We need a carriage that crawls along a rail beside a butt weld and mills the bead down. Our customers are shipyards and tank builders who still do this with hand grinders. Their own crews will carry it, set it up and repair it. Plates are steel and lie flat in a dusty shop, with waves of up to 8 mm either way. One setting should cover at least 1.1 m of seam, and rails must join for longer ones. Beads are up to 16 mm wide and 3 mm high, and the operator chooses what stays, from flush to 2.5 mm. Assume 700 N against the feed at the cutter and 35 N m on its spindle. Feed is up to 2 m/min, return 5 m/min. The rail gets laid by eye, so allow 20 mm of sideways correction each way, and the cutter must lift 30 mm clear.

It has to take the cutter they stock: side and face, 100 x 20, bore 32, 8 mm key. Chips go to a 38 mm suction hose. The control cabinet is a separate job. It gives 400 V three-phase, 4.7 kW for the motors, and air at 5.5 bar, and its lead ends in a size 16 B rectangular plug. Put a stop button on the carriage. Between the frames there is 700 mm of width and 700 mm of height. All of it, rail included, must stay under 125 kg.

We'll build 25 a year. Aim for €12,000 in material and bought parts, without the cabinet. We have CNC mills and lathes, a plate router, sheet laser, press brake, welding, printers and a paint booth. Foundries, forges, moulders, grinders, hardeners, platers and a board house are all within reach.

The designer's answer:

**What the cut does to the rail**

The cut pushes back with 700 N, well outside the rail. I place the cutter 329 mm from the drive line, and with sideways correction it can stand 353 mm out. That gives 700 x 0.353 = 247 N m trying to turn the carriage on the rail, and the rail on the plate.

Clamps need an edge or a welded lug, and the middle of a flat panel offers neither, so switchable magnets hold the rail. Each is rated at 100 kg, or 981 N, and grips with about 147 N sideways at a friction of 0.15. Four would each have to carry 700 / 4 = 175 N from the thrust alone, and slip. With eight, in two rows 203 mm apart and 444.5 mm between feet, the worst one takes 128 N, turning moment included. At the rated pull that leaves only 15 % in hand, too little beside a running cutter, and it needs all eight seated on the plate.

The rail is 1,778 mm long and 19.5 mm thick, with V edges nominally 210 mm apart. In aluminium it weighs about 12.7 kg (2,540 mm² of section). Steel would add 23 kg and take the whole machine from an estimated 112 kg to 135 kg, past the limit. I choose 7075-T6 because hard V-rollers run on its edges. Bars and cross beams of 6061 stiffen it from below.

Four yokes with two V-rollers each carry the carriage. The yokes stand 259 mm apart along the rail, so the turning moment puts 247 / 0.259 = 954 N on one, or some 480 N on each roller if the two share it evenly. Single rollers would see twice that on an aluminium edge. Slotted shims behind the yokes set a 0.04 mm press onto the rail.

**Driving it, and crossing a joint**

A rack would run more smoothly, but it costs more and wants accurate joints. ANSI 50 chain with screw tabs, laid in a groove, suits the price aim and tolerates dirt. The rail is exactly 112 pitches long, with a roller half a pitch from each end, so the pitch runs on into the next rail. Two 12 mm dowels and two thumb screws join the end blocks. The stop bar comes off with a spanner, and the next rail's stop dog with a key, to let the carriage across.

A 34-tooth sprocket has a pitch radius of 86 mm. A 3.4 N m servo through a 50:1 worm at 60 % efficiency gives 3.4 x 50 x 0.6 = 102 N m, or about 1,180 N at the chain against the 700 N asked. The gearbox's 150 N m limits the peak to 1,740 N. The sprocket shaft is weakest at its 20 mm end, where the keyway leaves a 16.5 mm circle: 116 MPa in shear at the rating, 170 MPa at the peak. Normalised C45 yields in shear near 0.58 x 305 = 177 MPa, so the peak mustn't be reached. The 900 N cap below brings 88 MPa; fatigue at the keyway has yet to be worked out. An outboard bearing in the guard cover keeps the sprocket from hanging off the gearbox. The return speed is set at 6 m/min. The motor could turn far faster, so most of its 1 kW is unused; I buy it for torque and its holding brake.

**A folded head**

A motor in line with the spindle is simplest. The spindle ends 409 mm from the rail's centre, a 218 mm motor would follow, and the hand knob stands 182 mm out on the other side: 809 mm, against 700 mm allowed. So the motor lies back over the spindle and drives it by a toothed belt.

The motor gives 11.8 N m at 3,000 rpm. A 3:1 planetary stage and pulleys of 26 and 30 teeth make that 11.8 x 3 x 30/26 x 0.95 = 38.8 N m, which I rate at 38, at about 870 rpm, or 270 m/min at the teeth. A double-row ball bearing locates the spindle on the belt side. A needle bearing in a removable cap steadies the other end, so the cutter is supported on both sides and still comes off, on the rail's side, once cover and cap are drawn off together.

**Following a wavy plate**

A screw-driven height axis would hold the head at one height while the plate rises and falls by 8 mm. I let the head ride on the plate instead, on two rollers 43 mm apart, astride the bead. An air cylinder of 40 mm bore presses it down at 1.35 bar: 1,257 mm² x 0.135 = 170 N, plus some 275 N of head, makes 445 N. At 5.5 bar the rod side lifts with 580 N. A pin lock holds the raised head for work at the cutter.

The rollers sit in a fork that a hand-turned eccentric rocks, which sets 0 to 3 mm left standing. They trail the cutter by 30 mm, so it has left the plate's end before they drop off.

The rail is stiff and can't follow the plate. On fixed feet its magnets would hang up to 16 mm above a hollow, and steel packing there would take up part of the pull meant for the plate. The magnets stand only 1.7 mm below the cross beams, so the one way is down: each foot slides 16 mm on a slotted yoke, whose top passes 2 mm under the carriage. The crew lays the rail on the crests with the eight yoke bolts loose, lets the other feet drop and swing flat, switches the magnets on and tightens the bolts to 30 N m. Where the seam stands higher than the plate under the rail, they first clamp the four end feet lower by as much.

Each M10 bolt then clamps with 30 / (0.2 x 0.01) = 15,000 N, and at a friction of 0.15 between faces kept free of paint the foot holds 2,250 N. The worst load comes with the carriage over one beam and its head raised, 62 kg in all: 608 / 2 + 275 x 0.353 / 0.203 = 782 N on one foot. A jam's 165 N, 99.5 mm below the bolt, turns a lowered foot with 16 N m, and the magnet's 60 mm sole resists with 981 x 0.03 = 29 N m. The bolts' threads in the aluminium beams wear with each setting, so they need steel inserts from the start, which the model doesn't have yet.

The lift runs on V-wheels and steel tracks. With the head at its lowest, the cut loads a lower wheel with 700 x 432 / 153 = 1,976 N. Dowels carry this thrust from the tracks; one hole of each track is a slot, so its length may vary. Sideways correction is a hand screw of 2 mm pitch. It needs only a few turns per seam, and a servo axis there would spend money for little.

**Making 25 a year**

That number doesn't repay casting patterns, so most structural pieces are milled from 6061, which asks for open pockets and few set-ups. Flat pieces such as the stop bar and bearing retainer are laser-cut; spindle, screw and cam are turned. Chain, magnets, gearbox, wheels, tracks and the terminal box are bought, which also lets a yard repair the machine.

**Cables, assembly, service**

The box on the base carries the stop button, the 16 B inlet, the valve and the terminals. Power and feedback connectors differ in barrel and keys, so they can't be swapped. The spindle motor's cables arch over the tower with slack for the lift.

The track is built first, and the carriage runs on from the open end before the stop dog goes on. Then come the travel drive, slides and tower, and last the head, finished on the bench.

**Check**

- Seam per setting: met. There are 1,334 mm between buffers, and the sensors act 18 and 7 mm earlier, which leaves 1,309 mm. Longer seams: the rails join.
- Bead 16 x 3 mm: met. The cutter is 20 mm wide, and the head's underside clears the plate by 6.5 mm when set to flush.
- Flush to 2.5 mm left: met on plate square to the head, 0 to 3 mm. Where it slopes across the seam, one roller lifts and some 30 x tan 1° = 0.5 mm more stays per degree, so the buyer must be asked how steep it gets.
- 700 N and 35 N m: the drives meet them, with 900 N once capped and 38 N m, or 35 even at 86 % efficiency. The magnets' grip on dirty and painted plate, and the slides' wheels under radial and axial load together, are to be tested.
- Feed and return: met, 6 m/min against 2 and 5.
- Waves of 8 mm: met. With the rail set to the crests, a hollow lies up to 8 + 8 = 16 mm lower. The feet slide 16 mm down, and the head reaches 16.5 mm down with the cutter set to flush, and more than 30 mm up at any setting. A rail leaning 1 mm between its rows of feet takes 353 / 203 = 1.7 mm of that, so with 0.5 mm to spare it has to be levelled across to about 0.3 mm. Lift: met, 33.5 mm over the highest wave. Correction: met, 24 mm each way.
- Width: met, 633 mm with the slide fully out. Height: met, at most 640 mm over the cable loop with the head raised, or 656 mm above a hollow.
- Mass: 112 kg estimated against 125, to be weighed. Carrying: not shown. The carriage is 62 kg and the track some 50, with one handle and one eye bolt in all, so grips must be added.
- Power: met. The ratings, 3.7 + 1.0 kW, leave nothing over, but the cut takes 35 x 91 / 0.95 = 3,350 W and the feed under 100 W, so 1.2 kW remain for losses. Air: met, 580 N against 275 N.
- Cutter, hose and plug: all fit, with a 32 mm seat, 8 mm key, 38 mm spout and 16 B inlet. Stop button: fitted; stopping is to be tested with the cabinet.
- Cost: not costed, so the €12,000 stays open until the parts are priced. Chain, hand adjustments, air lift and stock material serve it.

Some weak spots stay open. It cuts in one direction only, and the first 30 mm at a plate's edge need a run-on tab, because the rollers need plate under them. A 16 mm bead leaves 2 mm each side, so the operator may have to trim the cross slide during a pass. The buyer has yet to say whether tabs and trimming suit the yards. A jammed cutter can drag the magnets from about 800 N on, below the drive's rated 1,180 N. The cabinet must therefore cap the travel drive at 900 N, at which the worst magnet takes 128 x 900 / 700 = 165 N. The cap doesn't limit the blow from the spinning spindle, which must be worked out before release. A lifting magnet tears off thick, clean steel at no less than three times its rating, here 3 x 981 = 2,943 N. Half of that would hold 1,472 x 0.15 = 221 N, so each magnet must be shown to pull 1,472 N on the thinnest painted plate the yards use. The two limit sensors share a plug type, and their stops cover little more than half of each sensor's face, so each must be tried before the first run. The near one also passes 6 mm over the magnet yokes and mustn't answer to them. The cutter cover has only 0.05 mm a side in its chamber, so paint must be kept off that fit.

Please don't release the machine for building until the blow of a jam has been worked out and the magnets have passed their pull test, because a rail that slips takes a running cutter with it.

design.py (build123d, millimetres) builds the pieces and their assembly, and ends with product, the parts list, where each made piece names the folder of its shop programs. Its other words: bodies: what moves as one, the first standing still; joins: how the copies of a body hold; joints: a tree, each at 0 in the pose drawn; stops: copies that meet at the end of a range; loops: pins that close a linkage; couples: gears, screws, belts and cables; cables: drawn only; order: each copy with the way it comes from, and how far; show: about six seconds of the product at work; stands: false if it is held, hung or bolted down; mounted: what a wall, door or bench holds; along: threaded on before the wire is fixed; in_place: wound, tied or threaded where it sits; carries: the load of its use; yearly: how many are made in a year; spec: the ratings, loads, sizes and flows of such a product; drives: what moves each axis; tools: tool points with their payload; unit: two parts of one bought reducer or screw. Part 1 of 5:

FILE: design.py
"""Track-guided weld shaving carriage: x across the rail toward the head, y along the rail, z up from the work."""

import math
from functools import cache

from build123d import *


X, Y, Z = Vector(1, 0, 0), Vector(0, 1, 0), Vector(0, 0, 1)
SIDES = (-1, 1)
UP = (Align.CENTER, Align.CENTER, Align.MIN)
CUT = Mode.SUBTRACT

# Threads: coarse pitch, clearance drill, counterbore, cap head, hexagon key
PITCH = {3: 0.5, 4: 0.7, 5: 0.8, 6: 1, 8: 1.25, 10: 1.5, 16: 2}
CLEARANCE = {3: 3.4, 4: 4.5, 5: 5.5, 6: 6.6, 8: 9, 10: 11}
COUNTERBORE = {4: 8, 5: 9.5, 6: 11, 8: 14}
CAP_HEAD = {3: 5.5, 4: 7, 5: 8.5, 6: 10, 8: 13, 10: 16}
SUNK_HEAD = 2.24  # ISO 10642, in diameters
HEX_KEY = {3: 2.5, 4: 3, 5: 4, 6: 5, 8: 6, 10: 8}
LEAD_IN = 0.5  # at seats and shaft ends
EDGE_R, COVER_R = 2, 3  # rounded edges of the base and the head; those of the other plates are only broken
PLAY = 0.04  # running fits, off the shaft
TIGHT, SLIP = -0.02, 0.02  # reamed holes for dowels, which are m6 and drawn at their nominal size
BALL_FIT, SEAT_FIT = 0.01, 0.03  # interference of ball bearings, and of drawn cups and bushes
DOWEL_D, DOWEL_L = 8, 20


def spots(way, points):
    """Places on a joint face whose z points the way that the screw heads face."""
    return [Location(Plane(p, z_dir=way)) for p in points]


def polar(r, angle):
    return r * math.cos(math.radians(angle)), r * math.sin(math.radians(angle))


def facing(origin, way, across):
    return Location(Plane(origin, x_dir=across, z_dir=way))


# ---- Track: the rail's origin lies in the middle of its underside
CHAIN_P, CHAIN_ROLLER, CHAIN_INSIDE, CHAIN_PLATE = 15.875, 10.16, 9.53, 2  # ANSI 50 with K1 tabs
TAB_W, TAB_REACH, TAB_HIGH, TAB_HOLE_X, TAB_HOLE = 12.7, 23, 10.3, 15.875, 5.2
FOOT_PITCH = 28 * CHAIN_P
FEET_Y = [(k - 1.5) * FOOT_PITCH for k in range(4)]
RAIL_L, RAIL_Z = 4 * FOOT_PITCH, 122.5
RAIL_HALF, RAIL_BODY, EDGE_Z, EDGE_T, EDGE_LAND = 105, 88.9, 10.5, 6.4, 0.8  # 90 degree V edges
RAIL_T = EDGE_Z + EDGE_T / 2
RIB_HALF, RIB_TOP, GROOVE_HALF, GROOVE_FLOOR = 24, 19.5, 11, 3.2
PIN_Z = RIB_TOP + CHAIN_PLATE - TAB_HIGH
TABS_Y = [(2 * k + 1) * CHAIN_P - RAIL_L / 2 for k in range(56)]
BAR_W, BAR_H, BAR_GAP, BAR_END = 38.1, 25.4, 33.25, 833
BAR_X = RAIL_BODY - BAR_W / 2
LONG_BAR, SHORT_BAR = FOOT_PITCH - 2 * BAR_GAP, BAR_END - FEET_Y[-1] - BAR_GAP
LONG_BAR_HOLES, SHORT_BAR_HOLES = (-150, 0, 150), (-24, 24)
LONG_BARS = [Pos(s * BAR_X, y, 0) for s in SIDES for y in (-FOOT_PITCH, 0, FOOT_PITCH)]
SHORT_BARS = [Pos(s * BAR_X, e * (BAR_END - SHORT_BAR / 2), 0) for e in SIDES for s in SIDES]
END_W, END_T, END_SCREWS_X, JOIN_X, JOIN_SLOT, JOIN_DOWEL_X, JOIN_DOWEL = 172, 25.4, (-76, -51, 51, 76), 63.5, 10, 30, 12
END_BLOCKS = [Pos(0, e * (RAIL_L - END_T) / 2, 0) for e in SIDES]
JOIN_HEAD, JOIN_HEAD_H, JOIN_SCREW_L, JOIN_NOSE, JOIN_DOWEL_L, JOIN_PLAY = 30, 6, 40, 6, 24, 0.03  # backed off by as much as the dowels stand proud, the screws keep 8 of thread
HEAD_ROOM = (21, END_T - 3, END_T + JOIN_HEAD_H + JOIN_NOSE + 7, 3)  # under the near end, for the heads of the rail before: width, from, to, depth
END_DOWEL, END_DOWEL_L, END_DOWELS = 6, 16, spots(-Z, [(s * 42, 0, 0) for s in SIDES])  # set the end blocks true to the V edges
STOP_L, STOP_T, STOP_R = 295, 6.35, 6
DOG_T, DOG_H, DOG_L, DOG_HOLES, DOG_GRIP = 15, 22, 36, (-8, 8), 8
BEAM_L, BEAM_W, BEAM_H, BEAM_SCREW_X, BEAM_GRIP = 171.4, 44.45, 50.8, 51, 39
MAGNET_L, MAGNET_W, MAGNET_H, MAGNET_TOP, MAGNET_SIDE = 92, 60, 70, 30, 40
MAGNET_AXIS, MAGNET_CORE, LEVER_X, LEVER_L, LEVER_ON, LEVER_SWING = 24, 32, -56, 88, 30, 120
PIVOT_Z, FOOT_T, FOOT_W, FOOT_TOP, FOOT_BRIDGE, FOOT_GAP, FOOT_NOSE, FOOT_BOLT, FOOT_GRIP = 59, 31.8, 53, 49, 13, 34, 10, 24.5, 5
FOOT_SLIDE, YOKE_WASHER = 16, 2  # the feet are drawn at their highest, where they pass 2 under the carriage
FOOT_X = (BEAM_L + FOOT_T) / 2
PLATE_L, PLATE_W, PLATE_T, PLATE_R, PLATE_HOLES = 62, 22, 0.91, 2, 25
TRACK = Pos(0, 0, RAIL_Z)
FEET = [Pos(s * FOOT_X, y, 0) * Rot(0, 0, 90 + 90 * s) for s in SIDES for y in FEET_Y]
RAIL_PLATE = Pos(41, 42, RAIL_T) * Rot(0, 0, 90)
TAB_SCREWS = spots(Z, [(s * TAB_HOLE_X, y, RIB_TOP) for y in TABS_Y for s in SIDES])
BAR_SCREWS = [bar * s for bars, holes in ((LONG_BARS, LONG_BAR_HOLES), (SHORT_BARS, SHORT_BAR_HOLES)) for bar in bars for s in spots(-Z, [(0, y, 0) for y in holes])]
END_HOLES = spots(-Z, [(x, 0, 0) for x in END_SCREWS_X])
BEAM_HOLES = spots(-Z, [(s * BEAM_SCREW_X, 0, 0) for s in SIDES])
DOG_SCREWS = spots(X, [(BAR_W / 2, y, -BAR_H / 2) for y in DOG_HOLES])
STOP_THREADS, STOP_THREAD = spots(Y, [(0, SHORT_BAR / 2, -BAR_H / 2)]) + DOG_SCREWS, 14  # for the two stops
PLATE_SCREWS = spots(Z, [(s * PLATE_HOLES, 0, 0) for s in SIDES])

# ---- Carriage: base, slides and tower share one origin, on the base's top over the rail's centre line, under the middle of the cross slide's width
CAR_Y, CAR_Z = 224, 185
CAR = Pos(0, CAR_Y, CAR_Z)
BASE_HALF, BASE_NEAR, BASE_FAR, BASE_T, BASE_R = 144, -107, 321, 25, 12
SKIRT_X, SKIRT_FAR, SKIRT_H = 112, 270, 75
RECESS_X, RECESS_Y, RECESS_TOP = 130, (-2, 186), -35
ROLLER_R, ROLLER_OD, ROLLER_W, ROLLER_BORE = 12.7, 30.7, 11.1, 9.525  # size 2 V guide wheel, by its V radius
ROLLER_PRELOAD = 0.04  # the shims press the rollers onto the rail
ROLLER_X, ROLLER_Y, ROLLER_Z, ROLLER_PITCH = RAIL_HALF + ROLLER_R - ROLLER_PRELOAD, (-36, 223), RAIL_Z + EDGE_Z - CAR_Z, 32  # two to a yoke, which halves their load
YOKE_BACK, YOKE_WEB, YOKE_W, YOKE_H, YOKE_SLOT, YOKE_NOSE, YOKE_R = 20.3, 4, 54, 32, 12, 10.5, 12
YOKE_SHIM, SHIM_W, SHIM_FROM, SHIM_TO = 0.46, 28, -17.5, 19  # slotted: with the collar screw slack, a thicker one slides in from below to take up play
YOKE_SEAT = ROLLER_X + YOKE_BACK + YOKE_SHIM
YOKE_POCKET, YOKE_POCKET_R, TRUNNION_D, TRUNNION_L, TRUNNION_DROP = 66, 18, 16, 5.4, 5
SHIM_SLOT = TRUNNION_D + 0.4
YOKE_CEILING = ROLLER_Z + YOKE_H / 2 + 0.1  # keeps the yoke level while its screw is tightened
COLLAR_D, COLLAR_T = 26, 6
ROLLER_YOKES = [Pos(s * ROLLER_X, y, ROLLER_Z) * Rot(0, 0, 90 - 90 * s) for s in SIDES for y in ROLLER_Y]
AXLES = [Pos(0, s * ROLLER_PITCH / 2, 0) for s in SIDES]
ROLLERS = [yoke * axle for yoke in ROLLER_YOKES for axle in AXLES]
TRUNNIONS = [p for s in SIDES for p in spots(s * X, [(s * BASE_HALF, y, ROLLER_Z - TRUNNION_DROP) for y in ROLLER_Y])]
PAD_L, PAD_W, PAD_H, PAD_HOLES, PAD_GRIP = 68, 14, 13, (2, 28), 8
PADS = [Pos(s * (BASE_HALF - PAD_W / 2), y, -SKIRT_H) * Rot(0, 0, 90 - 90 * s) for s in SIDES for y in ROLLER_Y]
PAD_SCREWS = spots(-Z, [(PAD_HOLES[0], s * PAD_HOLES[1], 0) for s in SIDES])
KEEPER_L, BUFFER_BAR_L, KEEPER_W, KEEPER_TO, KEEPER_Z = 170, 130, 15.875, 183, -67  # they hook under the rail's edges
KEEPER = Pos(-SKIRT_X, KEEPER_TO - KEEPER_L / 2, KEEPER_Z) * Rot(0, 0, 180)
BUFFER_BAR = Pos(SKIRT_X, KEEPER_TO - BUFFER_BAR_L / 2, KEEPER_Z)
KEEPER_SCREWS, BUFFER_BAR_SCREWS = (spots(X, [(0, s * y, 0) for s in SIDES]) for y in (75, 43))
SKIRT_SCREWS = [KEEPER * p for p in KEEPER_SCREWS] + [BUFFER_BAR * p for p in BUFFER_BAR_SCREWS]
BUFFER_D, BUFFER_L, BUFFER_STUD, BUFFER_THREAD = 15, 15, 10, 12
NEAR_BUFFER, FAR_BUFFERS = facing((-KEEPER_W / 2, -BUFFER_BAR_L / 2, 0), -Y, X), spots(Y, [(s * 122, SKIRT_FAR, KEEPER_Z) for s in SIDES])
SENSOR_D, SENSOR_L, SENSOR_PITCH, SENSOR_GAP, SENSOR_NUT = 12, 50, 1, 2, 4  # they see the stop dog 18 and the stop bar 7 before the buffers do
SENSOR_X, SENSOR_Y = 118, (20, 292)
SENSORS = [facing((RAIL_BODY + DOG_T + SENSOR_GAP, SENSOR_Y[0], KEEPER_Z + 2), X, Y), facing((SENSOR_X, SENSOR_Y[1], RAIL_Z + SENSOR_GAP - CAR_Z), Z, Y)]
SENSOR_SEATS = [facing((RECESS_X, SENSOR_Y[0], KEEPER_Z + 2), X, Y), facing((SENSOR_X, SENSOR_Y[1], -BASE_T), -Z, Y)]
EYE = facing((-BASE_HALF, 95, -BASE_T / 2), -X, Y)
BASE_PLATE = Pos(-127, 216, 0) * Rot(0, 0, 90)
TICK_W, TICK_DEEP, TICK_Y, TICK_LONG, TICK_SHORT = 2.2, 0.4, -42, 60, 25
TRAVEL = (-BAR_END + SHORT_BAR / 2 + DOG_L / 2 - (CAR_Y + KEEPER_TO - BUFFER_BAR_L - BUFFER_L), BAR_END - CAR_Y - SKIRT_FAR - BUFFER_L)

# ---- Travel drive: origin on the sprocket's axis over the chain; x runs along the rail, y up, z toward the head
DRIVE_Y, DRIVE_Z = 208, 35
DRIVE = facing((0, DRIVE_Y, DRIVE_Z), X, Y)
SPROCKET_N, SPROCKET_OD, SPROCKET_T, SPROCKET_HUB, SPROCKET_BORE, SPROCKET_FROM = 34, 181, 8.7, 48, 25, -26
SPROCKET_R = SPROCKET_N * CHAIN_P / (2 * math.pi)
SPROCKET_TURN = math.degrees((CHAIN_P / 2 - (CAR_Y + DRIVE_Y) % CHAIN_P) / SPROCKET_R) - 90
GEAR_FROM, GEAR_TO, GEAR_HALF, GEAR_TOP, GEAR_CENTRES, GEAR_RATIO = -92, -39, 60, 90, 63, 50
GEAR_MID, GEAR_HUB, GEAR_BORE, GEAR_PILOT, WORM_D, WORM_SHAFT, WORM_PILOT = (GEAR_FROM + GEAR_TO) / 2, 40, 20, 54, 26, 12, 28
GEAR_SCREWS = spots(-Z, [(s * 53, 34, GEAR_TO) for s in SIDES])
CRADLE_L, CRADLE_FROM, CRADLE_TO, CRADLE_T = 168, -101, -52, 12.7
CRADLE_SCREWS = spots(Y, [(s * 74, -GEAR_HALF, -91) for s in SIDES])
GUARD_R, GUARD_IN, GUARD_BACK, GUARD_FLOOR, GUARD_TO, GUARD_BOSS, GUARD_LID, GUARD_NOSE = 100, 92, -25, -12, 6, (58, 76), 6.35, 23
GUARD_FOOT_H = 7  # feet beside the gearbox, clear of the cross slide
GUARD_SCREWS = spots(Y, [(s * x, -DRIVE_Z, GUARD_BACK - 5) for s in SIDES for x in (70, 91)])
GUARD_DOWELS = spots(-Y, [(s * 72, -DRIVE_Z, -18.5) for s in SIDES])
GUARD_LID_SCREWS = spots(Z, [(*polar((GUARD_R + GUARD_IN) / 2, a), GUARD_TO) for a in (0, 45, 90, 135, 180)])
SHROUD = Pos(0, DRIVE_Y, -BASE_T)  # closes the gap between base and chain round the sprocket
SHROUD_L, SHROUD_W, SHROUD_T, SHROUD_SLOT, SHROUD_GRIP = 200, 46, 11.5, (14, 150), 6.5
SHROUD_SCREWS = spots(-Z, [(a * 16, b * 45, 0) for a in SIDES for b in SIDES])
OUTBOARD_Z, OUTBOARD_D, OUTBOARD_W, OUTBOARD_FLOOR = 8, 42, 12, 21  # bearing 6004; the gearbox locates the shaft, so its seat is 1 deeper
SHAFT_FROM, SHAFT_THREAD = GEAR_FROM - 0.5, 12
SHAFT_STEPS = [(GEAR_BORE - 0.02, GEAR_TO + 1), (30, SPROCKET_FROM), (SPROCKET_BORE - 0.02, OUTBOARD_Z), (20 + BALL_FIT, OUTBOARD_Z + OUTBOARD_W)]
SHAFT_KEYS = [(GEAR_BORE, 6, 6, 45, -65), (SPROCKET_BORE, 8, 7, 28, -11)]  # DIN 6885 A: shaft, width, height, length, middle
ADAPTER_L, ADAPTER_D, ADAPTER_FLANGE, ADAPTER_BORE, ADAPTER_FLOOR, ADAPTER_RECESS = 92, 66, 15, 52, 8, 4
WORM = facing((-GEAR_HALF, GEAR_CENTRES, GEAR_MID), X, -Z)  # on the gearbox's near face, z along the worm
ADAPTER_SCREWS = spots(-Z, [(*polar(20, 45 + 90 * k), 0) for k in range(4)])
SERVO_SIDE, SERVO_L, SERVO_PILOT, SERVO_CIRCLE, SERVO_FLANGE, SERVO_SHAFT = 84, 150, 80, 100, 10, 19  # IEC flange FF100
SERVO = WORM * Pos(0, 0, -ADAPTER_L)
SERVO_SCREWS = spots(-Z, [(*polar(SERVO_CIRCLE / 2, 45 + 90 * k), -ADAPTER_L) for k in range(4)])
SOCKET_X, SOCKET_BACK, SOCKET_HIGH, SOCKET_L, PLUG_L = 16, 131, 67, 42, 73
MOTOR_CODES, BOX_CODES = ((19, 1), (17, 3)), ((18, 1), (16, 3))  # barrel and keys of the power and the feedback connector
COUPLING_D, COUPLING_L, COUPLING_FROM = 40, 66, -82
HUB_SCREWS, HUB_ACCESS = [facing((0, 0, z), -Y, X) for z in (-27, -68)], 7  # on the worm and on the motor, reached from under the adapter
KNOB_D, KNOB_H, KNOB_HUB, KNOB_BORE, KNOB_DEEP, KNOB_PIN, KNOB_PIN_D = 63, 37, 20, 12, 22, 9, 4
WORM_KNOB = 2 * GEAR_HALF + 20

# ---- Slides on V-wheels
WHEEL_R, WHEEL_OD, WHEEL_W, WHEEL_BORE, WHEEL_H, BUSH_THROW = 19.05, 45.8, 16, 12, 21, 0.8
TRACK_W, TRACK_T, TRACK_HOLE, FLANGE_W = 19.05, 6.4, 7, 14
TRACK_DOWEL, TRACK_DOWEL_L = 5, 14  # they keep the tracks parallel and take the wheels' thrust
TRACK_SLOT = 7  # one dowel of each track stands in a round hole, the other in a slot along the track
BUSH_H, SLIDE_UNDER = WHEEL_H - WHEEL_W / 2, WHEEL_H + TRACK_T / 2
CROSS_FROM, CROSS_TO, CROSS_HALF, CROSS_TOP, CROSS_WEB, CROSS_RANGE, CROSS_PITCH = -84, 170, 106.5, 46, 9.8, 24, 45
CROSS_BAYS, CROSS_WINDOW, CROSS_RIB, WINDOW_R = ((-44, 40), (52, 140)), 72, 13, 6.5
CROSS_WHEELS = [Pos(x, s * (CROSS_HALF - TRACK_W - WHEEL_R), 0) for s in SIDES for x in (-18, 121)]
CROSS_TRACKS = [facing(((CROSS_FROM + CROSS_TO) / 2, s * CROSS_HALF, SLIDE_UNDER), -Z, s * X) for s in SIDES]
LUG_L, LUG_W, LUG_UNDER, SCREW_Z, RUN_OUT = 30, 48, 5, 26, 1.5
NUT_D, NUT_FLANGE, NUT_FLANGE_T, SCREW_D, STOP_WASHER_THREAD = 22, 30, 3, 16, 13  # M16 x 2
BLOCK_L, BLOCK_W, BLOCK_H, BLOCK_FOOT, BLOCK_FOOT_H, BLOCK_BORE = 32, 26, 48, 68, 12, 14
BLOCK_X = BLOCK_L / 2 - BASE_HALF
BLOCK_SCREWS = spots(Z, [(BLOCK_X, s * 24, 0) for s in SIDES])
SCREW_AXIS = facing((0, 0, SCREW_Z), X, Y)
SCREW_KNOB, SCREW_SHOULDER, SCREW_END = -BASE_HALF - 1.1, CROSS_FROM - NUT_FLANGE_T - CROSS_RANGE, CROSS_FROM + LUG_L + CROSS_RANGE
TOWER_X, TOWER_HALF, TOWER_EAVES, TOWER_PEAK, TOWER_RIDGE = 150, 89, 303, 347, 10
TOWER_MID = (TOWER_X + CROSS_TO) / 2
TOWER_WINDOW, TOWER_POCKET, TOWER_POCKET_DEEP = (30, 67, 316), (38, 77, 252, 294), 6
TOWER_SCREWS = spots(-Z, [(TOWER_MID, y, CROSS_TOP) for y in (-76, -42, 42, 76)])
TOWER_DOWELS = spots(-Z, [(TOWER_MID, s * 59, CROSS_TOP) for s in SIDES])
GUSSET_T, GUSSET_L, GUSSET_H, GUSSET_TOE, GUSSET_CROWN = 12.7, 127, 202, 23, 24
GUSSET_WINDOWS = [[(-17, 186), (-17, 46), (-83, 84)], [(-17, 15), (-17, 28), (-88, 69), (-116, 15)]]
GUSSETS = [Pos(TOWER_X, s * (TOWER_HALF - GUSSET_T / 2), CROSS_TOP) for s in SIDES]
GUSSET_FOOT_SCREWS = spots(-Z, [(x, 0, 0) for x in (-120, -9)])
GUSSET_BACK_SCREWS, GUSSET_GRIP = spots(X, [(0, 0, z) for z in (40, 110, 185)]), 14
LIFT_IN, LIFT_WEB, LIFT_OUT, LIFT_FROM, LIFT_TO, LIFT_TRACK, LIFT_PITCH = CROSS_TO + SLIDE_UNDER, 210, 227.5, -17, 287, 276, 50.8
LIFT_WHEELS = [facing((CROSS_TO, s * (TOWER_HALF - TRACK_W - WHEEL_R), z), X, Z) for s in SIDES for z in (78, 231)]
LIFT_TRACKS = [facing((LIFT_IN, s * TOWER_HALF, LIFT_TO - LIFT_TRACK / 2), -X, -s * Z) for s in SIDES]
LIFT = (-18, 32)  # from the crests, which carry the rail; a hollow lies up to 16 lower
POST_D, POST_L, POST_DEEP, POST_Y, POST_Z = 10, 45, 14.5, 50, 150  # the raised head rests on it for work at the cutter
PLUNGER_D, PLUNGER_PITCH, PLUNGER_THREAD, PLUNGER_PIN, PLUNGER_TRAVEL, PLUNGER_HEX = 16, 1.5, 26, 8, 8, 8
POST = facing((CROSS_TO, POST_Y, POST_Z), X, Y)
PLUNGER = facing((LIFT_OUT, POST_Y, POST_Z + (POST_D + PLUNGER_PIN) / 2 + 2 - LIFT[1]), X, Y)
CYLINDER_SIDE, CYLINDER_L, CYLINDER_TOP, CYLINDER_BORE, CYLINDER_END, ROD_D, PORT_FROM_END = 52, 120, 305, 40, 24, 16, 13
CLEVIS_T, CLEVIS_PIN_Z, CLEVIS_PIN, CLEVIS_EAR = 8, 331, 10, 12
CYLINDER = facing((TOWER_MID, 0, CYLINDER_TOP), -Z, X)
CYLINDER_SCREWS = spots(-Z, [(a * 19, b * 19, 0) for a in SIDES for b in SIDES])  # ISO 21287, bore 40
PORTS = [facing((-CYLINDER_SIDE / 2, 0, z), -X, Z) for z in (PORT_FROM_END, CYLINDER_L - PORT_FROM_END)]
BALL_Z, BALL_W, ROD_END_H, JAM_NUT = 103, 14, 43, 5  # rod end M10
LIFT_LUG_W, LIFT_LUG_H, LIFT_LUG_NOSE = 24, 44, 5
LIFT_LUG_SCREWS, LIFT_LUG_GRIP = spots(X, [(LIFT_WEB, 0, BALL_Z + s * 14) for s in SIDES]), 10.5

# ---- Head: origin in the middle of the cutter; x runs along the rail, y up, z outward along the spindle
HEAD_X, HEAD_Y, HEAD_Z = 329, 48, 51.5
HEAD = facing((HEAD_X, HEAD_Y, HEAD_Z), X, Y)
HEAD_HALF, HEAD_UNDER, HEAD_BLOCK, HEAD_RELIEF, HEAD_TOP, HEAD_R, HEAD_WALL = 72.5, -43.5, 101.5, 126.5, 268.5, 5, 13
HEAD_FROM, CHAMBER_TO, PAD_FACE, CASE_FROM, CASE_FLOOR, BELT_FLOOR, HEAD_TO = -40, 26, 31, 38, 44, 54, 89
CHAMBER_TOP, POCKET_R, MOTOR_PAD, TENSION = 96.5, 10, 124, 3
COVER_T, COVER_GRIP, COVER_SPIGOT, COVER_EDGE = 7, 3, 2, 6.5
INNER_SCREWS = spots(-Z, [(s * (HEAD_HALF - COVER_EDGE), y, HEAD_FROM) for s in SIDES for y in (HEAD_UNDER + COVER_EDGE, 40.5, HEAD_BLOCK - COVER_EDGE)])
OUTER_SCREWS = spots(Z, [(s * (HEAD_HALF - COVER_EDGE), y, HEAD_TO) for s in SIDES for y in (HEAD_UNDER + COVER_EDGE, 161.5, HEAD_TOP - COVER_EDGE)])
CUTTER_D, CUTTER_W, CUTTER_BORE, CUTTER_TEETH, CUTTER_NUT, CUTTER_NUT_H, CUTTER_PITCH = 100, 20, 32, 10, 30, 10.7, 1.5
# The housing's bearing locates the spindle and the cap's needle bearing only steadies it. To change the cutter, the cover is drawn off
# with cap, cam and knob on it, the nut is undone against a bar in the collar, and cutter and fork slide off together
BEARING_BORE, BEARING_OD, BEARING_W, BEARING_SPLIT = 25, 52, 20.6, 37  # 3205
BEARING_TO = BELT_FLOOR + 0.05  # proud, so that the retainer clamps it
BEARING_FROM = BEARING_TO - BEARING_W
RETAINER_D, RETAINER_BORE, RETAINER_T = 76, 46, 2.66
RETAINER_SCREWS = spots(Z, [(*polar(31.5, 90 + 120 * k), 0) for k in range(3)])
NEEDLE_BORE, NEEDLE_OD, NEEDLE_W, NEEDLE_TO = 20, 26, 16, -31  # HK2016
SEAL_W, SEAL_D, SEAL_OD, GREASE_SEAL_OD, PULLEY_SEAT, SPINDLE_END = 7, 32, 45, 30, 22, 80
SPINDLE_FROM, THREAD_FROM, THREAD_RELIEF, SPINDLE_THREAD, SLINGER_D, SLINGER_GAP = -48.5, -22, 3, 15, 50, 1  # the collar shields the chip seal
SPINDLE_STEPS = [(NEEDLE_BORE, THREAD_FROM), (CUTTER_NUT, -CUTTER_W / 2), (27.6, THREAD_RELIEF - CUTTER_W / 2), (CUTTER_BORE - 0.02, CUTTER_W / 2),
                 (SLINGER_D, CHAMBER_TO - SLINGER_GAP), (SEAL_D, BEARING_FROM), (BEARING_BORE + BALL_FIT, BEARING_TO - 0.5), (PULLEY_SEAT - 0.02, SPINDLE_END)]
SPINDLE_KEYS = [(CUTTER_BORE, 8, 7, 14, 1.5), (PULLEY_SEAT, 6, 6, 22, 67)]
BAR_HOLE_D, BAR_HOLE_DEEP, BAR_HOLE = 6, 10, facing((0, -SLINGER_D / 2, 17.5), -Y, X)
CAP_D, CAP_T, CAP_SLEEVE, CAP_TO, CAP_FLOOR, CAP_RELIEF = 72, 6, 36, -23.5, -50, 22
CAP_FACE = HEAD_FROM - COVER_T
CAP_SCREWS, CAP_JACKS = spots(-Z, [(s * 25, 0, CAP_FACE) for s in SIDES]), spots(-Z, [(0, s * 20, CAP_FACE) for s in SIDES])
SPOUT_D, SPOUT_SEAT, SPOUT_BORE, SPOUT_L = 38, 36, 32, 32  # for a 38 mm suction hose, where the teeth throw the chips
SPOUT = facing((HEAD_HALF, -21, 0), X, Y)
BELT_P, BELT_TEETH, BELT_W, BELT_Z, BELT_BACK, BELT_LAND, SMALL_N, LARGE_N, CENTRES = 8, 78, 30, 73.5, 1.55, 0.69, 26, 30, 199.93  # HTD 8M
BELT_TOOTH, BELT_GROOVE, BELT_ROOM, COVER_RECESS = [(0.96, 3.17), (1.77, 2.61), (2.37, 1.56), (2.9, 0)], (7.2, 6), 81, 2.5
PULLEY_FROM, PULLEY_TO, PULLEY_HUB, PULLEY_SCREW_Z = BELT_Z - BELT_W / 2 - 1, BELT_Z + BELT_W / 2 + 1, 50, 50
MOTOR_SIDE, MOTOR_L, MOTOR_PILOT, MOTOR_BOLTS, MOTOR_FLANGE, MOTOR_SHAFT = 114, 218, 95, 46, 14, 24  # pilot 95, bolt circle 130, shaft 24 x 55
PLANET_RATIO, PLANET_L, MOTOR_TAIL, SERVO_TAIL = 3, 50, 24, 44  # the planetary stage behind the flange; the room behind each rear bearing
MOTOR = Pos(0, CENTRES, PAD_FACE)
MOTOR_SCREWS = spots(-Z, [(a * MOTOR_BOLTS, b * MOTOR_BOLTS, 0) for a in SIDES for b in SIDES])
TERMINAL_BOX, ELBOW_X, ELBOW_Y, ELBOW_Z, ELBOW_TOP, SLEEVE_D, SLEEVE_L = (43, 90, -213, -168), 22, 72, -137.5, 97, 13, 156
SLEEVE_SEATS, SLEEVE_THREAD = spots(Y, [(s * ELBOW_X, ELBOW_TOP, ELBOW_Z) for s in SIDES]), 8  # bare threads earth the sleeves
SLEEVE_BUSH, SLEEVE_BUSH_L, SLEEVE_LIP = 11.4, 15, 1  # rubber in each mouth grips and seals the cable
NUT_PLATE, NUT_PLATE_T, NUT_PLATE_R, NUT_PLATE_HOLE = 108, 7.94, 8, 74
JACK, JACK_HEAD = facing((0, -NUT_PLATE / 2, 4.2), -Y, X), 2.8  # its screw stands on a ledge of the case and lifts the motor to tension the belt
CAM_Y, CAM_D, CAM_THROW, CAM_TIP, CAM_COLLAR, FORK_PIVOT = 78.5, 18, 1, 10, 22, 44.5  # self-locking from a friction of 0.07
FORK_HALF, FORK_GAP, FORK_FOOT, FORK_BRIDGE, FORK_TOP, FORK_ARM, FORK_ANKLE, FORK_SOLE, FORK_TOE = 25.5, 23, 20.5, 56.5, 91.5, (-55.5, -30), -31, -47.5, -9
FORK_CROTCH, FORK_BUSH, FORK_BUSH_L = 50, 10, 12
# The rollers run 43 apart, astride the bead, and 30 behind the cutter, which has left the plate's end before they drop off it
DEPTH_ROLLER_D, DEPTH_ROLLER_W, DEPTH_ROLLER_BORE, DEPTH_ROLLER_X, DEPTH_WASHER = 19, 9, 6, -30, 1
DEPTH_ROLLER_Y = DEPTH_ROLLER_D / 2 - HEAD_Z
WIPER_T, WIPER_W, WIPER_PRESS, WIPER_SCREW = 10, 9.5, 0.4, (-13.75, -39)  # ahead of each roller
ROLLER_ROOM = (-52, 2, -28.5, 36.5)  # in the chamber's inner wall: from, to, top, floor
THRUST_SCREWS = spots(-Z, [(-FORK_PIVOT, y, CAP_FACE) for y in (52.5, CAM_Y)])
DEPTH_SWING, DEPTH_PLAY = CAM_THROW * (FORK_PIVOT - DEPTH_ROLLER_X) / FORK_PIVOT, 0.12
DEPTH_MARKS = [math.degrees(math.asin((HEAD_Z - CUTTER_D / 2 - DEPTH_PLAY - k / 2) / DEPTH_SWING)) for k in range(7)]  # the knob's angle for 0 to 3 left standing
DIAL_FROM, DIAL_LONG, DIAL_SHORT = 11.5, 6, 4  # behind the knob
CAM_PIN, CAM_PIN_REACH, CAM_STOP_R, CAM_STOP_L, CAM_STOP_DEEP = facing((0, 0, -33), -Y, X), 19, 16, 14, 5.5  # it meets a stop at flush and at 3
CAM_STOP_LEAN = math.degrees(math.asin(KNOB_PIN_D / CAM_STOP_R))
CAM_STOPS = [Pos(0, CAM_Y, HEAD_FROM + COVER_SPIGOT) * Pos(*polar(CAM_STOP_R, a - 90)) for a in (DEPTH_MARKS[-1] - CAM_STOP_LEAN, DEPTH_MARKS[0] + CAM_STOP_LEAN)]
WAVE_HIGH, WAVE_FREE = 0.8, 1.1
DEPTH_LOCK = facing((0, CAM_Y, CAP_FACE + COVER_T / 2), Y, X)  # from the cover's top edge onto the cam's journal
DEPTH_KNOB = CAP_FACE - WAVE_HIGH
CAM_STEPS = [(KNOB_BORE - PLAY, HEAD_FROM + COVER_SPIGOT), (CAM_COLLAR, FORK_HALF), (CAM_TIP - PLAY, 36)]
HANDLE_Y, HANDLE_Z, HANDLE_L, HANDLE_REACH = 77.5, 67, 112, 42
HANDLE_SCREWS = spots(X, [(-HEAD_HALF, HANDLE_Y + s * HANDLE_L / 2, HANDLE_Z) for s in SIDES])
ACCESS_D, ACCESS = 11, spots(X, [(HEAD_HALF, HANDLE_Y + s * HANDLE_L / 2, HANDLE_Z) for s in SIDES])  # for the driver
HEAD_PLATE = facing((-8, 49, CAP_FACE), -Z, X)
HEAD_TICK = (-31, 32)
MOUNT_T, MOUNT_FROM, MOUNT_STEP, MOUNT_TO, MOUNT_UNDER, MOUNT_GRIP = 31.75, -115, -88, 56, 5.5, 23
MOUNT_SCREWS = spots(X, [(HEAD_HALF, y, z) for y in (18.5, 73.5) for z in (-24, 41)])
MOUNT_DOWELS = spots(X, [(HEAD_HALF, y, 8) for y in (18.5, 73.5)])
HANGER_X, HANGER_FROM, HANGER_TO, HANGER_UNDER, HANGER_ARM, HANGER_TOP, HANGER_GRIP = HEAD_HALF + MOUNT_T, -132, -36, 24.5, 29.5, 206.5, 20.5
HANGER_LEDGE, HANGER_FACE = CAR_Z + LIFT_FROM - HEAD_Z, LIFT_OUT - HEAD_X
HANGER_SCREWS = spots(X, [(HANGER_X, y, z) for y in (40, 86) for z in (-98, -52)])
HANGER_DOWELS = spots(X, [(HANGER_X, y, -75) for y in (40, 86)])
ARM_SCREWS = spots(Z, [(HANGER_X + MOUNT_T / 2, y, HANGER_FACE) for y in (138, 165, 192)])
ARM_DOWELS = spots(Z, [(HANGER_X + MOUNT_T / 2, y, HANGER_FACE) for y in (151.5, 178.5)])

# ---- Terminal box: origin under the middle of its back wall
BOX = Pos(26, 219, 0)
BOX_D, BOX_L, BOX_H, BOX_WALL, BOX_BODY, BOX_GASKET, GASKET_SQUEEZE, BOX_LIP, BOX_POST = 120, 200, 150, 1.5, 104, 3, 0.7, 4.5, 12
BOX_FEET = spots(-Z, [(x, s * 68, 0) for x in (24, 74) for s in SIDES])
LID_SCREWS = spots(X, [(BOX_BODY, a * (BOX_L / 2 - 8), BOX_H / 2 + b * (BOX_H / 2 - 8)) for a in SIDES for b in SIDES])
BUTTON = Pos(51, 26, BOX_H)
BUTTON_HOLE, BUTTON_TRAVEL, GLAND_D = 22.3, 5, 20
GLANDS = [Pos(72, y, BOX_H) for y in (-69, -31)]
ELBOWS = [Pos(28, y, BOX_H) for y in (-31, -70)]
ELBOW_HIGH, ELBOW_REACH = 22, 54
ELBOW_AXIS = facing((0, 0, ELBOW_HIGH), -X, -Y)
BULKHEADS = spots(-Y, [(59, -BOX_L / 2, 70), (80, -BOX_L / 2, 70)]) + spots(Y, [(90, BOX_L / 2, 36), (40, BOX_L / 2, 14)])  # lift, press, supply, exhaust
GROMMETS = spots(-Y, [(x, -BOX_L / 2, 10) for x in (84, 68)]) + [BOX.inverse() * spots(-Z, [(SENSOR_X, SENSOR_Y[1], 0)])[0]]
EARTH = facing((9.5, 20, 9), X, Y)
RELEASE, RELEASE_D, RELEASE_TRAVEL = facing((87, BOX_L / 2, 61), Y, X), 16, 1.5  # frees the travel brake for winding by hand
REGULATOR, REGULATOR_NECK, GAUGE_D, GAUGE_DROP, REGULATOR_L = facing((87, BOX_L / 2, 118), Y, -X), 16, 20, 28, 30  # knob and gauge stand outside
LID_EARTH, VENT = facing((BOX_D - BOX_WALL - 8, 60, 30), -X, -Y), facing((62, BOX_L / 2, 16), Y, X)
UMBILICAL, UMBILICAL_CUTOUT = facing((48, BOX_L / 2, 85), Y, -X), (35, 86)  # heavy-duty housing, size 16 B
UMBILICAL_SCREWS = spots(Z, [(a * 16, b * 51.5, 0) for a in SIDES for b in SIDES])
PANEL = facing((9.5, 0, BOX_H / 2), X, Y)
PANEL_L, PANEL_H, PANEL_T, PANEL_R = 168, 116, 4.76, 4
PANEL_SCREWS = spots(Z, [(a * 77, b * 51, 0) for a in SIDES for b in SIDES])
TERMINALS, TERMINAL_RAIL_L, TERMINAL_HOLES = Pos(-39, 10, PANEL_T), 86, (-37, 37)
TERMINAL_SIZES = {"Terminal stop": (5, 40, 32), "Earth terminal": (5.2, 48.5, 36.5), "Terminal": (5.2, 48.5, 36.5), "Signal terminal": (3.5, 65.4, 42.6)}  # pitch, length, height
TERMINAL_ROW = ["Terminal stop", *["Earth terminal"] * 3, *["Terminal"] * 6, *["Signal terminal"] * 8, "Terminal stop"]
TERMINAL_PITCHES = [TERMINAL_SIZES[name][0] for name in TERMINAL_ROW]
TERMINAL_X = [sum(TERMINAL_PITCHES[:k]) + pitch / 2 - sum(TERMINAL_PITCHES) / 2 for k, pitch in enumerate(TERMINAL_PITCHES)]
VALVE, VALVE_L, VALVE_W, VALVE_T, COIL_L, COIL_H, VALVE_HOLES = Pos(0, -42, PANEL_T), 76, 22, 20, 28, 26, (-33, 33)
VALVE_PORTS, PORT_TOP, NON_RETURN_L = {"lift": -21, "press": -7, "supply": 7, "exhaust": 21}, VALVE_T + 10, 26
VALVE_SCREWS = [VALVE * Pos(x, 0, 0) for x in VALVE_HOLES]
BOARD, BOARD_L, BOARD_W, BOARD_T, STANDOFF = Pos(42, 8, PANEL_T), 72, 66, 1.6, 8
CONNECTORS = {"supply": (28, 0), "valve": (-8, -27), "switch": (-21, -27), "near limit": (5, -27), "far limit": (18, -27), "stop": (-17, 7), "brake": (-20, 26), "release": (14, 26)}
CONNECTOR_H = 7
BOARD_HOLES = [(a * (BOARD_L / 2 - 4), b * (BOARD_W / 2 - 4)) for a in SIDES for b in SIDES]


# ---- Features, used inside a BuildPart
def block(x0, x1, y0, y1, z0, z1, mode=Mode.ADD):
    with Locations(((x0 + x1) / 2, (y0 + y1) / 2, (z0 + z1) / 2)):
        Box(abs(x1 - x0), abs(y1 - y0), abs(z1 - z0), mode=mode)


def rod(d, z0, z1, places=(Location(),), mode=Mode.ADD):
    with Locations(*[p * Pos(0, 0, min(z0, z1)) for p in places]):
        Cylinder(d / 2, abs(z1 - z0), align=UP, mode=mode)


def hole(d, z0, z1, places=(Location(),)):
    rod(d, z0, z1, places, CUT)


def spun(outline, places=(Location(),), mode=Mode.ADD):
    """An outline of (radius, z) revolved about z."""
    with BuildPart(mode=Mode.PRIVATE) as body:
        with BuildSketch(Plane.XZ):
            Polygon(*outline, align=None)
        revolve(axis=Axis.Z)
    with Locations(*places):
        add(body.part, mode=mode)


def drilled(d, deep):
    return [(d / 2, -deep), (0, -deep - 0.3 * d)]


def tapped(places, d, deep):
    """Blind threads under a joint face; the drill goes two pitches further."""
    spun([(0, 0), (d / 2, 0), (d / 2, -deep), ((d - PITCH[d]) / 2, -deep), *drilled(d - PITCH[d], deep + 2 * PITCH[d])], places, CUT)


def reamed(places, d, deep):
    """Blind reamed holes; the drill is 0.3 smaller and goes a little further."""
    core = round(d - 0.3, 1)
    spun([(0, 0), (d / 2, 0), (d / 2, -deep), (core / 2, -deep), *drilled(core, deep + 0.8)], places, CUT)


def clear(places, d, grip, sunk=0):
    """Clearance holes over a joint face, with a counterbore from the grip on."""
    hole(CLEARANCE[d], 0, grip, places)
    if sunk:
        hole(COUNTERBORE[d], grip, grip + sunk, places)


def seat(d, mouth, floor, places=(Location(),)):
    """A bore with a lead-in at its mouth."""
    inward = math.copysign(LEAD_IN, floor - mouth)
    spun([(0, mouth), (d / 2 + LEAD_IN, mouth), (d / 2, mouth + inward), (d / 2, floor), (0, floor)], places, CUT)


def slab(plane, x0, x1, y0, y1, r, z0, z1, mode=Mode.ADD):
    """A rectangle with round corners on a plane, from z0 to z1 along its normal."""
    with BuildSketch(plane.offset(min(z0, z1))) as outline:
        with Locations(((x0 + x1) / 2, (y0 + y1) / 2)):
            RectangleRounded(abs(x1 - x0), abs(y1 - y0), r)
    extrude(outline.sketch, amount=abs(z1 - z0), dir=plane.z_dir, mode=mode)


def prism(plane, corners, z0, z1, r=0, mode=Mode.ADD):
    """A polygon on a plane; a corner's third number is its own radius."""
    with BuildSketch(mode=Mode.PRIVATE) as outline:
        Polygon(*[c[:2] for c in corners], align=None)
        for corner in corners:
            if radius := (corner[2] if len(corner) > 2 else r):
                fillet(outline.vertices().sort_by_distance(corner[:2])[0], radius)
    extrude(plane.offset(min(z0, z1)) * outline.sketch, amount=abs(z1 - z0), dir=plane.z_dir, mode=mode)


def soften(body, z, r, keep=lambda edge: True):
    """Rounds the outline of the face at z."""
    face = body.faces().filter_by(Plane.XY).filter_by_position(Axis.Z, z - 0.01, z + 0.01).sort_by(SortBy.AREA)[-1]
    fillet(face.outer_wire().edges().filter_by(keep), r)


def countersunk(places, d, grip):
    """Clearance holes for ISO 10642 heads over a joint face."""
    r, rim = CLEARANCE[d] / 2, SUNK_HEAD * d / 2
    spun([(0, 0), (r, 0), (r, grip - rim + r), (rim, grip), (0, grip)], places, CUT)


def hexagon(flats, z0, z1, mode=Mode.ADD):
    prism(Plane.XY, [polar(flats / math.sqrt(3), 60 * k) for k in range(6)], z0, z1, mode=mode)


def stepped(start, steps):
    """The outline of a shaft from its (diameter, end) steps, with a lead-in on each outer corner."""
    outline, sizes = [(0, start)], [0, *(d for d, _ in steps), 0]
    for k, (d, end) in enumerate(steps):
        r = d / 2
        outline += [(r - LEAD_IN, start), (r, start + LEAD_IN)] if d > sizes[k] + 2 * LEAD_IN else [(r, start)]
        outline += [(r, end - LEAD_IN), (r - LEAD_IN, end)] if d > sizes[k + 2] + 2 * LEAD_IN else [(r, end)]
        start = end
    return outline + [(0, start)]


def key_place(d, w, h, length, middle):
    """A parallel key lies on the shaft's +x side, a little over half sunk."""
    return facing((d / 2 - h / 2 - 0.5, 0, middle), X, Z)


def key_form(d, w, h, length, middle, mode=Mode.ADD):
    with BuildSketch(Plane(key_place(d, w, h, length, middle))) as outline:
        SlotOverall(length, w)
    extrude(outline.sketch, amount=h, mode=mode)


def keyed_bore(d, w, h, z0, z1):
    hole(d, z0, z1)
    block(0, d / 2 + h / 2 - 0.3, -w / 2, w / 2, z0, z1, CUT)


def within(frame, places):
    return [frame * p for p in places]


def across(frames, places):
    return [frame * p for frame in frames for p in places]


def track_holes(pitch):
    return spots(Z, [((k - 2.5) * pitch, TRACK_HOLE, 0) for k in range(6)])


def track_dowels(pitch):
    return spots(Z, [(s * 2 * pitch, TRACK_HOLE, 0) for s in SIDES])


# ---- Track
def rail_section(bevelled):
    land = EDGE_LAND / 2
    vee = [(RAIL_HALF - EDGE_T / 2, RAIL_T - EDGE_T), (RAIL_HALF - land, EDGE_Z - land), (RAIL_HALF - land, EDGE_Z + land), (RAIL_HALF - EDGE_T / 2, RAIL_T)]
    square = [(RAIL_HALF - land, RAIL_T - EDGE_T), (RAIL_HALF - land, RAIL_T)]
    half = [(RAIL_BODY, 0), (RAIL_BODY, RAIL_T - EDGE_T), *(vee if bevelled else square), (RIB_HALF, RAIL_T), (RIB_HALF, RIB_TOP), (GROOVE_HALF, RIB_TOP), (GROOVE_HALF, GROOVE_FLOOR)]
    return half + [(-x, z) for x, z in reversed(half)]


def make_rail(finished=True):
    wide, start, end, deep = HEAD_ROOM
    with BuildPart() as rail:
        prism(Plane.XZ, rail_section(finished), -RAIL_L / 2, RAIL_L / 2)
        for s in SIDES:
            slab(Plane.XY, s * JOIN_X - wide / 2, s * JOIN_X + wide / 2, start - RAIL_L / 2, end - RAIL_L / 2, 5, 0, deep, CUT)
        reamed(across(END_BLOCKS, END_DOWELS), END_DOWEL + TIGHT, END_DOWEL_L / 2 + 0.5)
        if finished:
            hole(4, -RIB_TOP, 0, TAB_SCREWS)
            hole(6, -RAIL_T, 0, BAR_SCREWS + across(END_BLOCKS, END_HOLES))
            hole(8, -RAIL_T, 0, across([Pos(0, y, 0) for y in FEET_Y], BEAM_HOLES))
            hole(3, -RAIL_T, 0, within(RAIL_PLATE, PLATE_SCREWS))
    return rail.part


def make_long_stiffener():
    with BuildPart() as bar:
        block(-BAR_W / 2, BAR_W / 2, -LONG_BAR / 2, LONG_BAR / 2, -BAR_H, 0)
        clear(spots(-Z, [(0, y, 0) for y in LONG_BAR_HOLES]), 6, BAR_H)
    return bar.part


def make_short_stiffener():
    with BuildPart() as bar:
        block(-BAR_W / 2, BAR_W / 2, -SHORT_BAR / 2, SHORT_BAR / 2, -BAR_H, 0)
        clear(spots(-Z, [(0, y, 0) for y in SHORT_BAR_HOLES]), 6, BAR_H)
        tapped(STOP_THREADS, 6, STOP_THREAD)
    return bar.part


def end_block(fit):
    block(-END_W / 2, END_W / 2, -END_T / 2, END_T / 2, -BAR_H, 0)
    clear(END_HOLES, 6, BAR_H)
    hole(END_DOWEL + SLIP, 0, BAR_H, END_DOWELS)
    seat(JOIN_DOWEL + fit, 0, -END_T, spots(-Y, [(s * JOIN_DOWEL_X, -END_T / 2, -BAR_H / 2) for s in SIDES]))


def make_slotted_end_block():
    with BuildPart() as end:
        end_block(JOIN_PLAY)
        with BuildSketch(Plane.XZ):  # the joining screws of the rail before lie in the slots
            with Locations(*[(s * JOIN_X, -BAR_H) for s in SIDES]):
                SlotCenterToCenter(BAR_H + 2, JOIN_SLOT, rotation=90)
        extrude(amount=END_T / 2, both=True, mode=CUT)
    return end.part


def make_tapped_end_block():
    with BuildPart() as end:
        end_block(TIGHT)
        hole(8, -END_T, 0, spots(Y, [(s * JOIN_X, END_T / 2, -BAR_H / 2) for s in SIDES]))
    return end.part


def make_stop_bar():
    with BuildPart() as bar:
        slab(Plane.XY, -STOP_L / 2, STOP_L / 2, -BAR_H / 2, BAR_H / 2, STOP_R, 0, STOP_T)
        clear([Pos(s * BAR_X, 0, 0) for s in SIDES], 6, STOP_T)
    return bar.part


def make_stop_dog():
    with BuildPart() as dog:
        slab(Plane.XY, -DOG_L / 2, DOG_L / 2, -DOG_H / 2, DOG_H / 2, 2, 0, DOG_T)
        clear([Pos(x, 0, 0) for x in DOG_HOLES], 6, DOG_GRIP, DOG_T)
    return dog.part


def make_cross_beam():
    with BuildPart() as beam:
        block(-BEAM_L / 2, BEAM_L / 2, -BEAM_W / 2, BEAM_W / 2, -BEAM_H, 0)
        clear(BEAM_HOLES, 8, BEAM_GRIP, BEAM_H)
        for s in SIDES:
            tapped(spots(s * X, [(s * BEAM_L / 2, 0, PIVOT_Z + FOOT_BOLT - RAIL_Z)]), 10, 20)
    return beam.part


def ear_outline(room=0):
    half, nose = FOOT_T / 2 + room, FOOT_NOSE + room
    return [(-half, FOOT_TOP, 0), (-half, FOOT_BRIDGE + 3, 0), (0, -2.55 * nose, nose * 0.95), (half, FOOT_BRIDGE + 3, 0), (half, FOOT_TOP, 0)]


def make_magnet_yoke():
    with BuildPart() as yoke:
        prism(Plane.XZ, ear_outline(), -FOOT_W / 2, FOOT_W / 2)
        block(-FOOT_T, FOOT_T, -FOOT_GAP / 2, FOOT_GAP / 2, -FOOT_TOP, FOOT_BRIDGE, CUT)
        with BuildSketch(Plane.YZ):  # the yoke slides down past its bolt to reach a hollow
            with Locations((0, FOOT_BOLT + FOOT_SLIDE / 2)):
                SlotCenterToCenter(FOOT_SLIDE, CLEARANCE[10], rotation=90)
        extrude(amount=FOOT_T, both=True, mode=CUT)
        for s in SIDES:
            clear(spots(s * Y, [(0, s * FOOT_GAP / 2, 0)]), 6, FOOT_GRIP, FOOT_W)
    return yoke.part

def make_rating_plate():
    with BuildPart() as plate:
        slab(Plane.XY, -PLATE_L / 2, PLATE_L / 2, -PLATE_W / 2, PLATE_W / 2, PLATE_R, 0, PLATE_T)
        clear(PLATE_SCREWS, 3, PLATE_T)
    return plate.part


# ---- Carriage
def make_base(rounded=True):
    with BuildPart() as base:
        slab(Plane.XY, -BASE_HALF, BASE_HALF, BASE_NEAR, BASE_FAR, BASE_R, -BASE_T, 0)
        if rounded:
            soften(base, 0, EDGE_R)
        for s in SIDES:
            prism(Plane.XY, [(s * SKIRT_X, BASE_NEAR, 5), (s * BASE_HALF, BASE_NEAR, BASE_R), (s * BASE_HALF, SKIRT_FAR, 0), (s * SKIRT_X, SKIRT_FAR, 0)], -SKIRT_H, -BASE_T)
            slab(Plane.YZ, *RECESS_Y, -2 * SKIRT_H, RECESS_TOP, 5, s * RECESS_X, s * BASE_HALF, CUT)
            for y in ROLLER_Y:  # pockets for the roller yokes
                slab(Plane.XY, s * RAIL_BODY, s * YOKE_SEAT, y - YOKE_POCKET / 2, y + YOKE_POCKET / 2, YOKE_POCKET_R, -SKIRT_H, YOKE_CEILING, CUT)
        seat(TRUNNION_D, 0, YOKE_SEAT - BASE_HALF, TRUNNIONS)
        slab(Plane.XY, GEAR_FROM - 3, GEAR_TO + 3, DRIVE_Y - GEAR_HALF - 3, DRIVE_Y + GEAR_HALF + 3, WINDOW_R, -BASE_T, 0, CUT)
        slab(Plane.XY, -8, 8, DRIVE_Y - GUARD_IN, DRIVE_Y + GUARD_IN, WINDOW_R, -BASE_T, 0, CUT)  # the sprocket's slot
        clear(within(DRIVE, CRADLE_SCREWS) + within(BOX, BOX_FEET), 6, BASE_T)
        tapped(within(DRIVE, GUARD_SCREWS), 5, 11)
        hole(DOWEL_D + TIGHT, 0, BASE_T, within(DRIVE, GUARD_DOWELS))
        clear(SKIRT_SCREWS, 5, RECESS_X - SKIRT_X)
        hole(SENSOR_D, SKIRT_X - RECESS_X, 0, SENSOR_SEATS[:1])
        hole(SENSOR_D, -BASE_T, 0, SENSOR_SEATS[1:])
        hole(SENSOR_D + 2, -BASE_T, 3 - BASE_T, SENSOR_SEATS[1:])  # takes the grommet under the box
        tapped(FAR_BUFFERS, 4, BUFFER_THREAD)
        tapped(CROSS_WHEELS + [EYE], 8, 16)
        tapped(BLOCK_SCREWS, 6, 15)
        tapped(across(PADS, PAD_SCREWS) + within(SHROUD, SHROUD_SCREWS), 4, 11)
        tapped(within(BASE_PLATE, PLATE_SCREWS), 3, 7)
        for x, length in ((-CROSS_RANGE, TICK_SHORT / 2), (0, TICK_LONG), (CROSS_RANGE, TICK_SHORT)):  # scale of the cross slide
            slab(Plane.XY, CROSS_FROM + x - TICK_W / 2, CROSS_FROM + x + TICK_W / 2, TICK_Y, TICK_Y + length, 1, -TICK_DEEP, 0, CUT)
    return base.part


def make_roller_yoke(slotted=True):
    with BuildPart() as yoke:
        prism(Plane.XY, [(-YOKE_NOSE, -YOKE_W / 2, 8), (YOKE_BACK, -YOKE_W / 2, YOKE_R), (YOKE_BACK, YOKE_W / 2, YOKE_R), (-YOKE_NOSE, YOKE_W / 2, 8)], -YOKE_H / 2, YOKE_H / 2)
        trunnion = spots(X, [(YOKE_BACK + TRUNNION_L, 0, -TRUNNION_DROP)])
        rod(TRUNNION_D - PLAY, -TRUNNION_L, 0, trunnion)
        tapped(trunnion, 8, TRUNNION_L + YOKE_WEB + 2.5)
        hole(ROLLER_BORE + TIGHT, -YOKE_H / 2, YOKE_H / 2, AXLES)
        if slotted:
            block(-YOKE_W, YOKE_BACK - YOKE_WEB, -YOKE_W, YOKE_W, -YOKE_SLOT / 2, YOKE_SLOT / 2, CUT)
    return yoke.part


def make_yoke_shim():
    with BuildPart() as shim:
        with BuildSketch():
            with Locations((0, (SHIM_FROM + SHIM_TO) / 2)):
                Rectangle(SHIM_W, SHIM_TO - SHIM_FROM)
            with Locations((0, SHIM_TO)):
                SlotCenterToCenter(2 * SHIM_TO, SHIM_SLOT, rotation=90, mode=CUT)
        extrude(amount=YOKE_SHIM)
    return shim.part


COLLAR_OUTLINE = [(CLEARANCE[8] / 2, 0), (COLLAR_D / 2, 0), (COLLAR_D / 2, COLLAR_T - 2), (COLLAR_D / 2 - 2, COLLAR_T), (8.96, COLLAR_T), (CLEARANCE[8] / 2, COLLAR_T - 4.46)]  # takes an ISO 10642 M8 head


def make_end_collar():
    with BuildPart() as collar:
        spun(COLLAR_OUTLINE)
    return collar.part


def make_skid_pad():
    with BuildPart() as pad:
        slab(Plane.XY, -PAD_W / 2, PAD_W / 2, -PAD_L / 2, PAD_L / 2, 1, -PAD_H, 0)
        clear(PAD_SCREWS, 4, PAD_GRIP, PAD_H)
    return pad.part


def keeper(length, screws):
    block(-KEEPER_W, 0, -length / 2, length / 2, -KEEPER_W / 2, KEEPER_W / 2)
    hole(5, -KEEPER_W, 0, screws)


def make_keeper_bar():
    with BuildPart() as bar:
        keeper(KEEPER_L, KEEPER_SCREWS)
    return bar.part


def make_buffer_bar():
    with BuildPart() as bar:
        keeper(BUFFER_BAR_L, BUFFER_BAR_SCREWS)
        tapped([NEAR_BUFFER], 4, BUFFER_THREAD)
    return bar.part


# ---- Travel drive
def make_cradle():
    with BuildPart() as cradle:
        slab(Plane.XZ, -CRADLE_L / 2, CRADLE_L / 2, CRADLE_FROM, CRADLE_TO, 6, GEAR_HALF, GEAR_HALF + CRADLE_T)
        hole(6, -CRADLE_T, 0, CRADLE_SCREWS)
    return cradle.part


def arch(r, under, z0, z1, mode=Mode.ADD):
    with BuildSketch(Plane.XY.offset(z0)) as outline:
        with BuildLine():
            Polyline((-r, 0), (-r, under), (r, under), (r, 0))
            ThreePointArc((r, 0), (0, r), (-r, 0))
        make_face()
    extrude(outline.sketch, amount=z1 - z0, dir=Z, mode=mode)
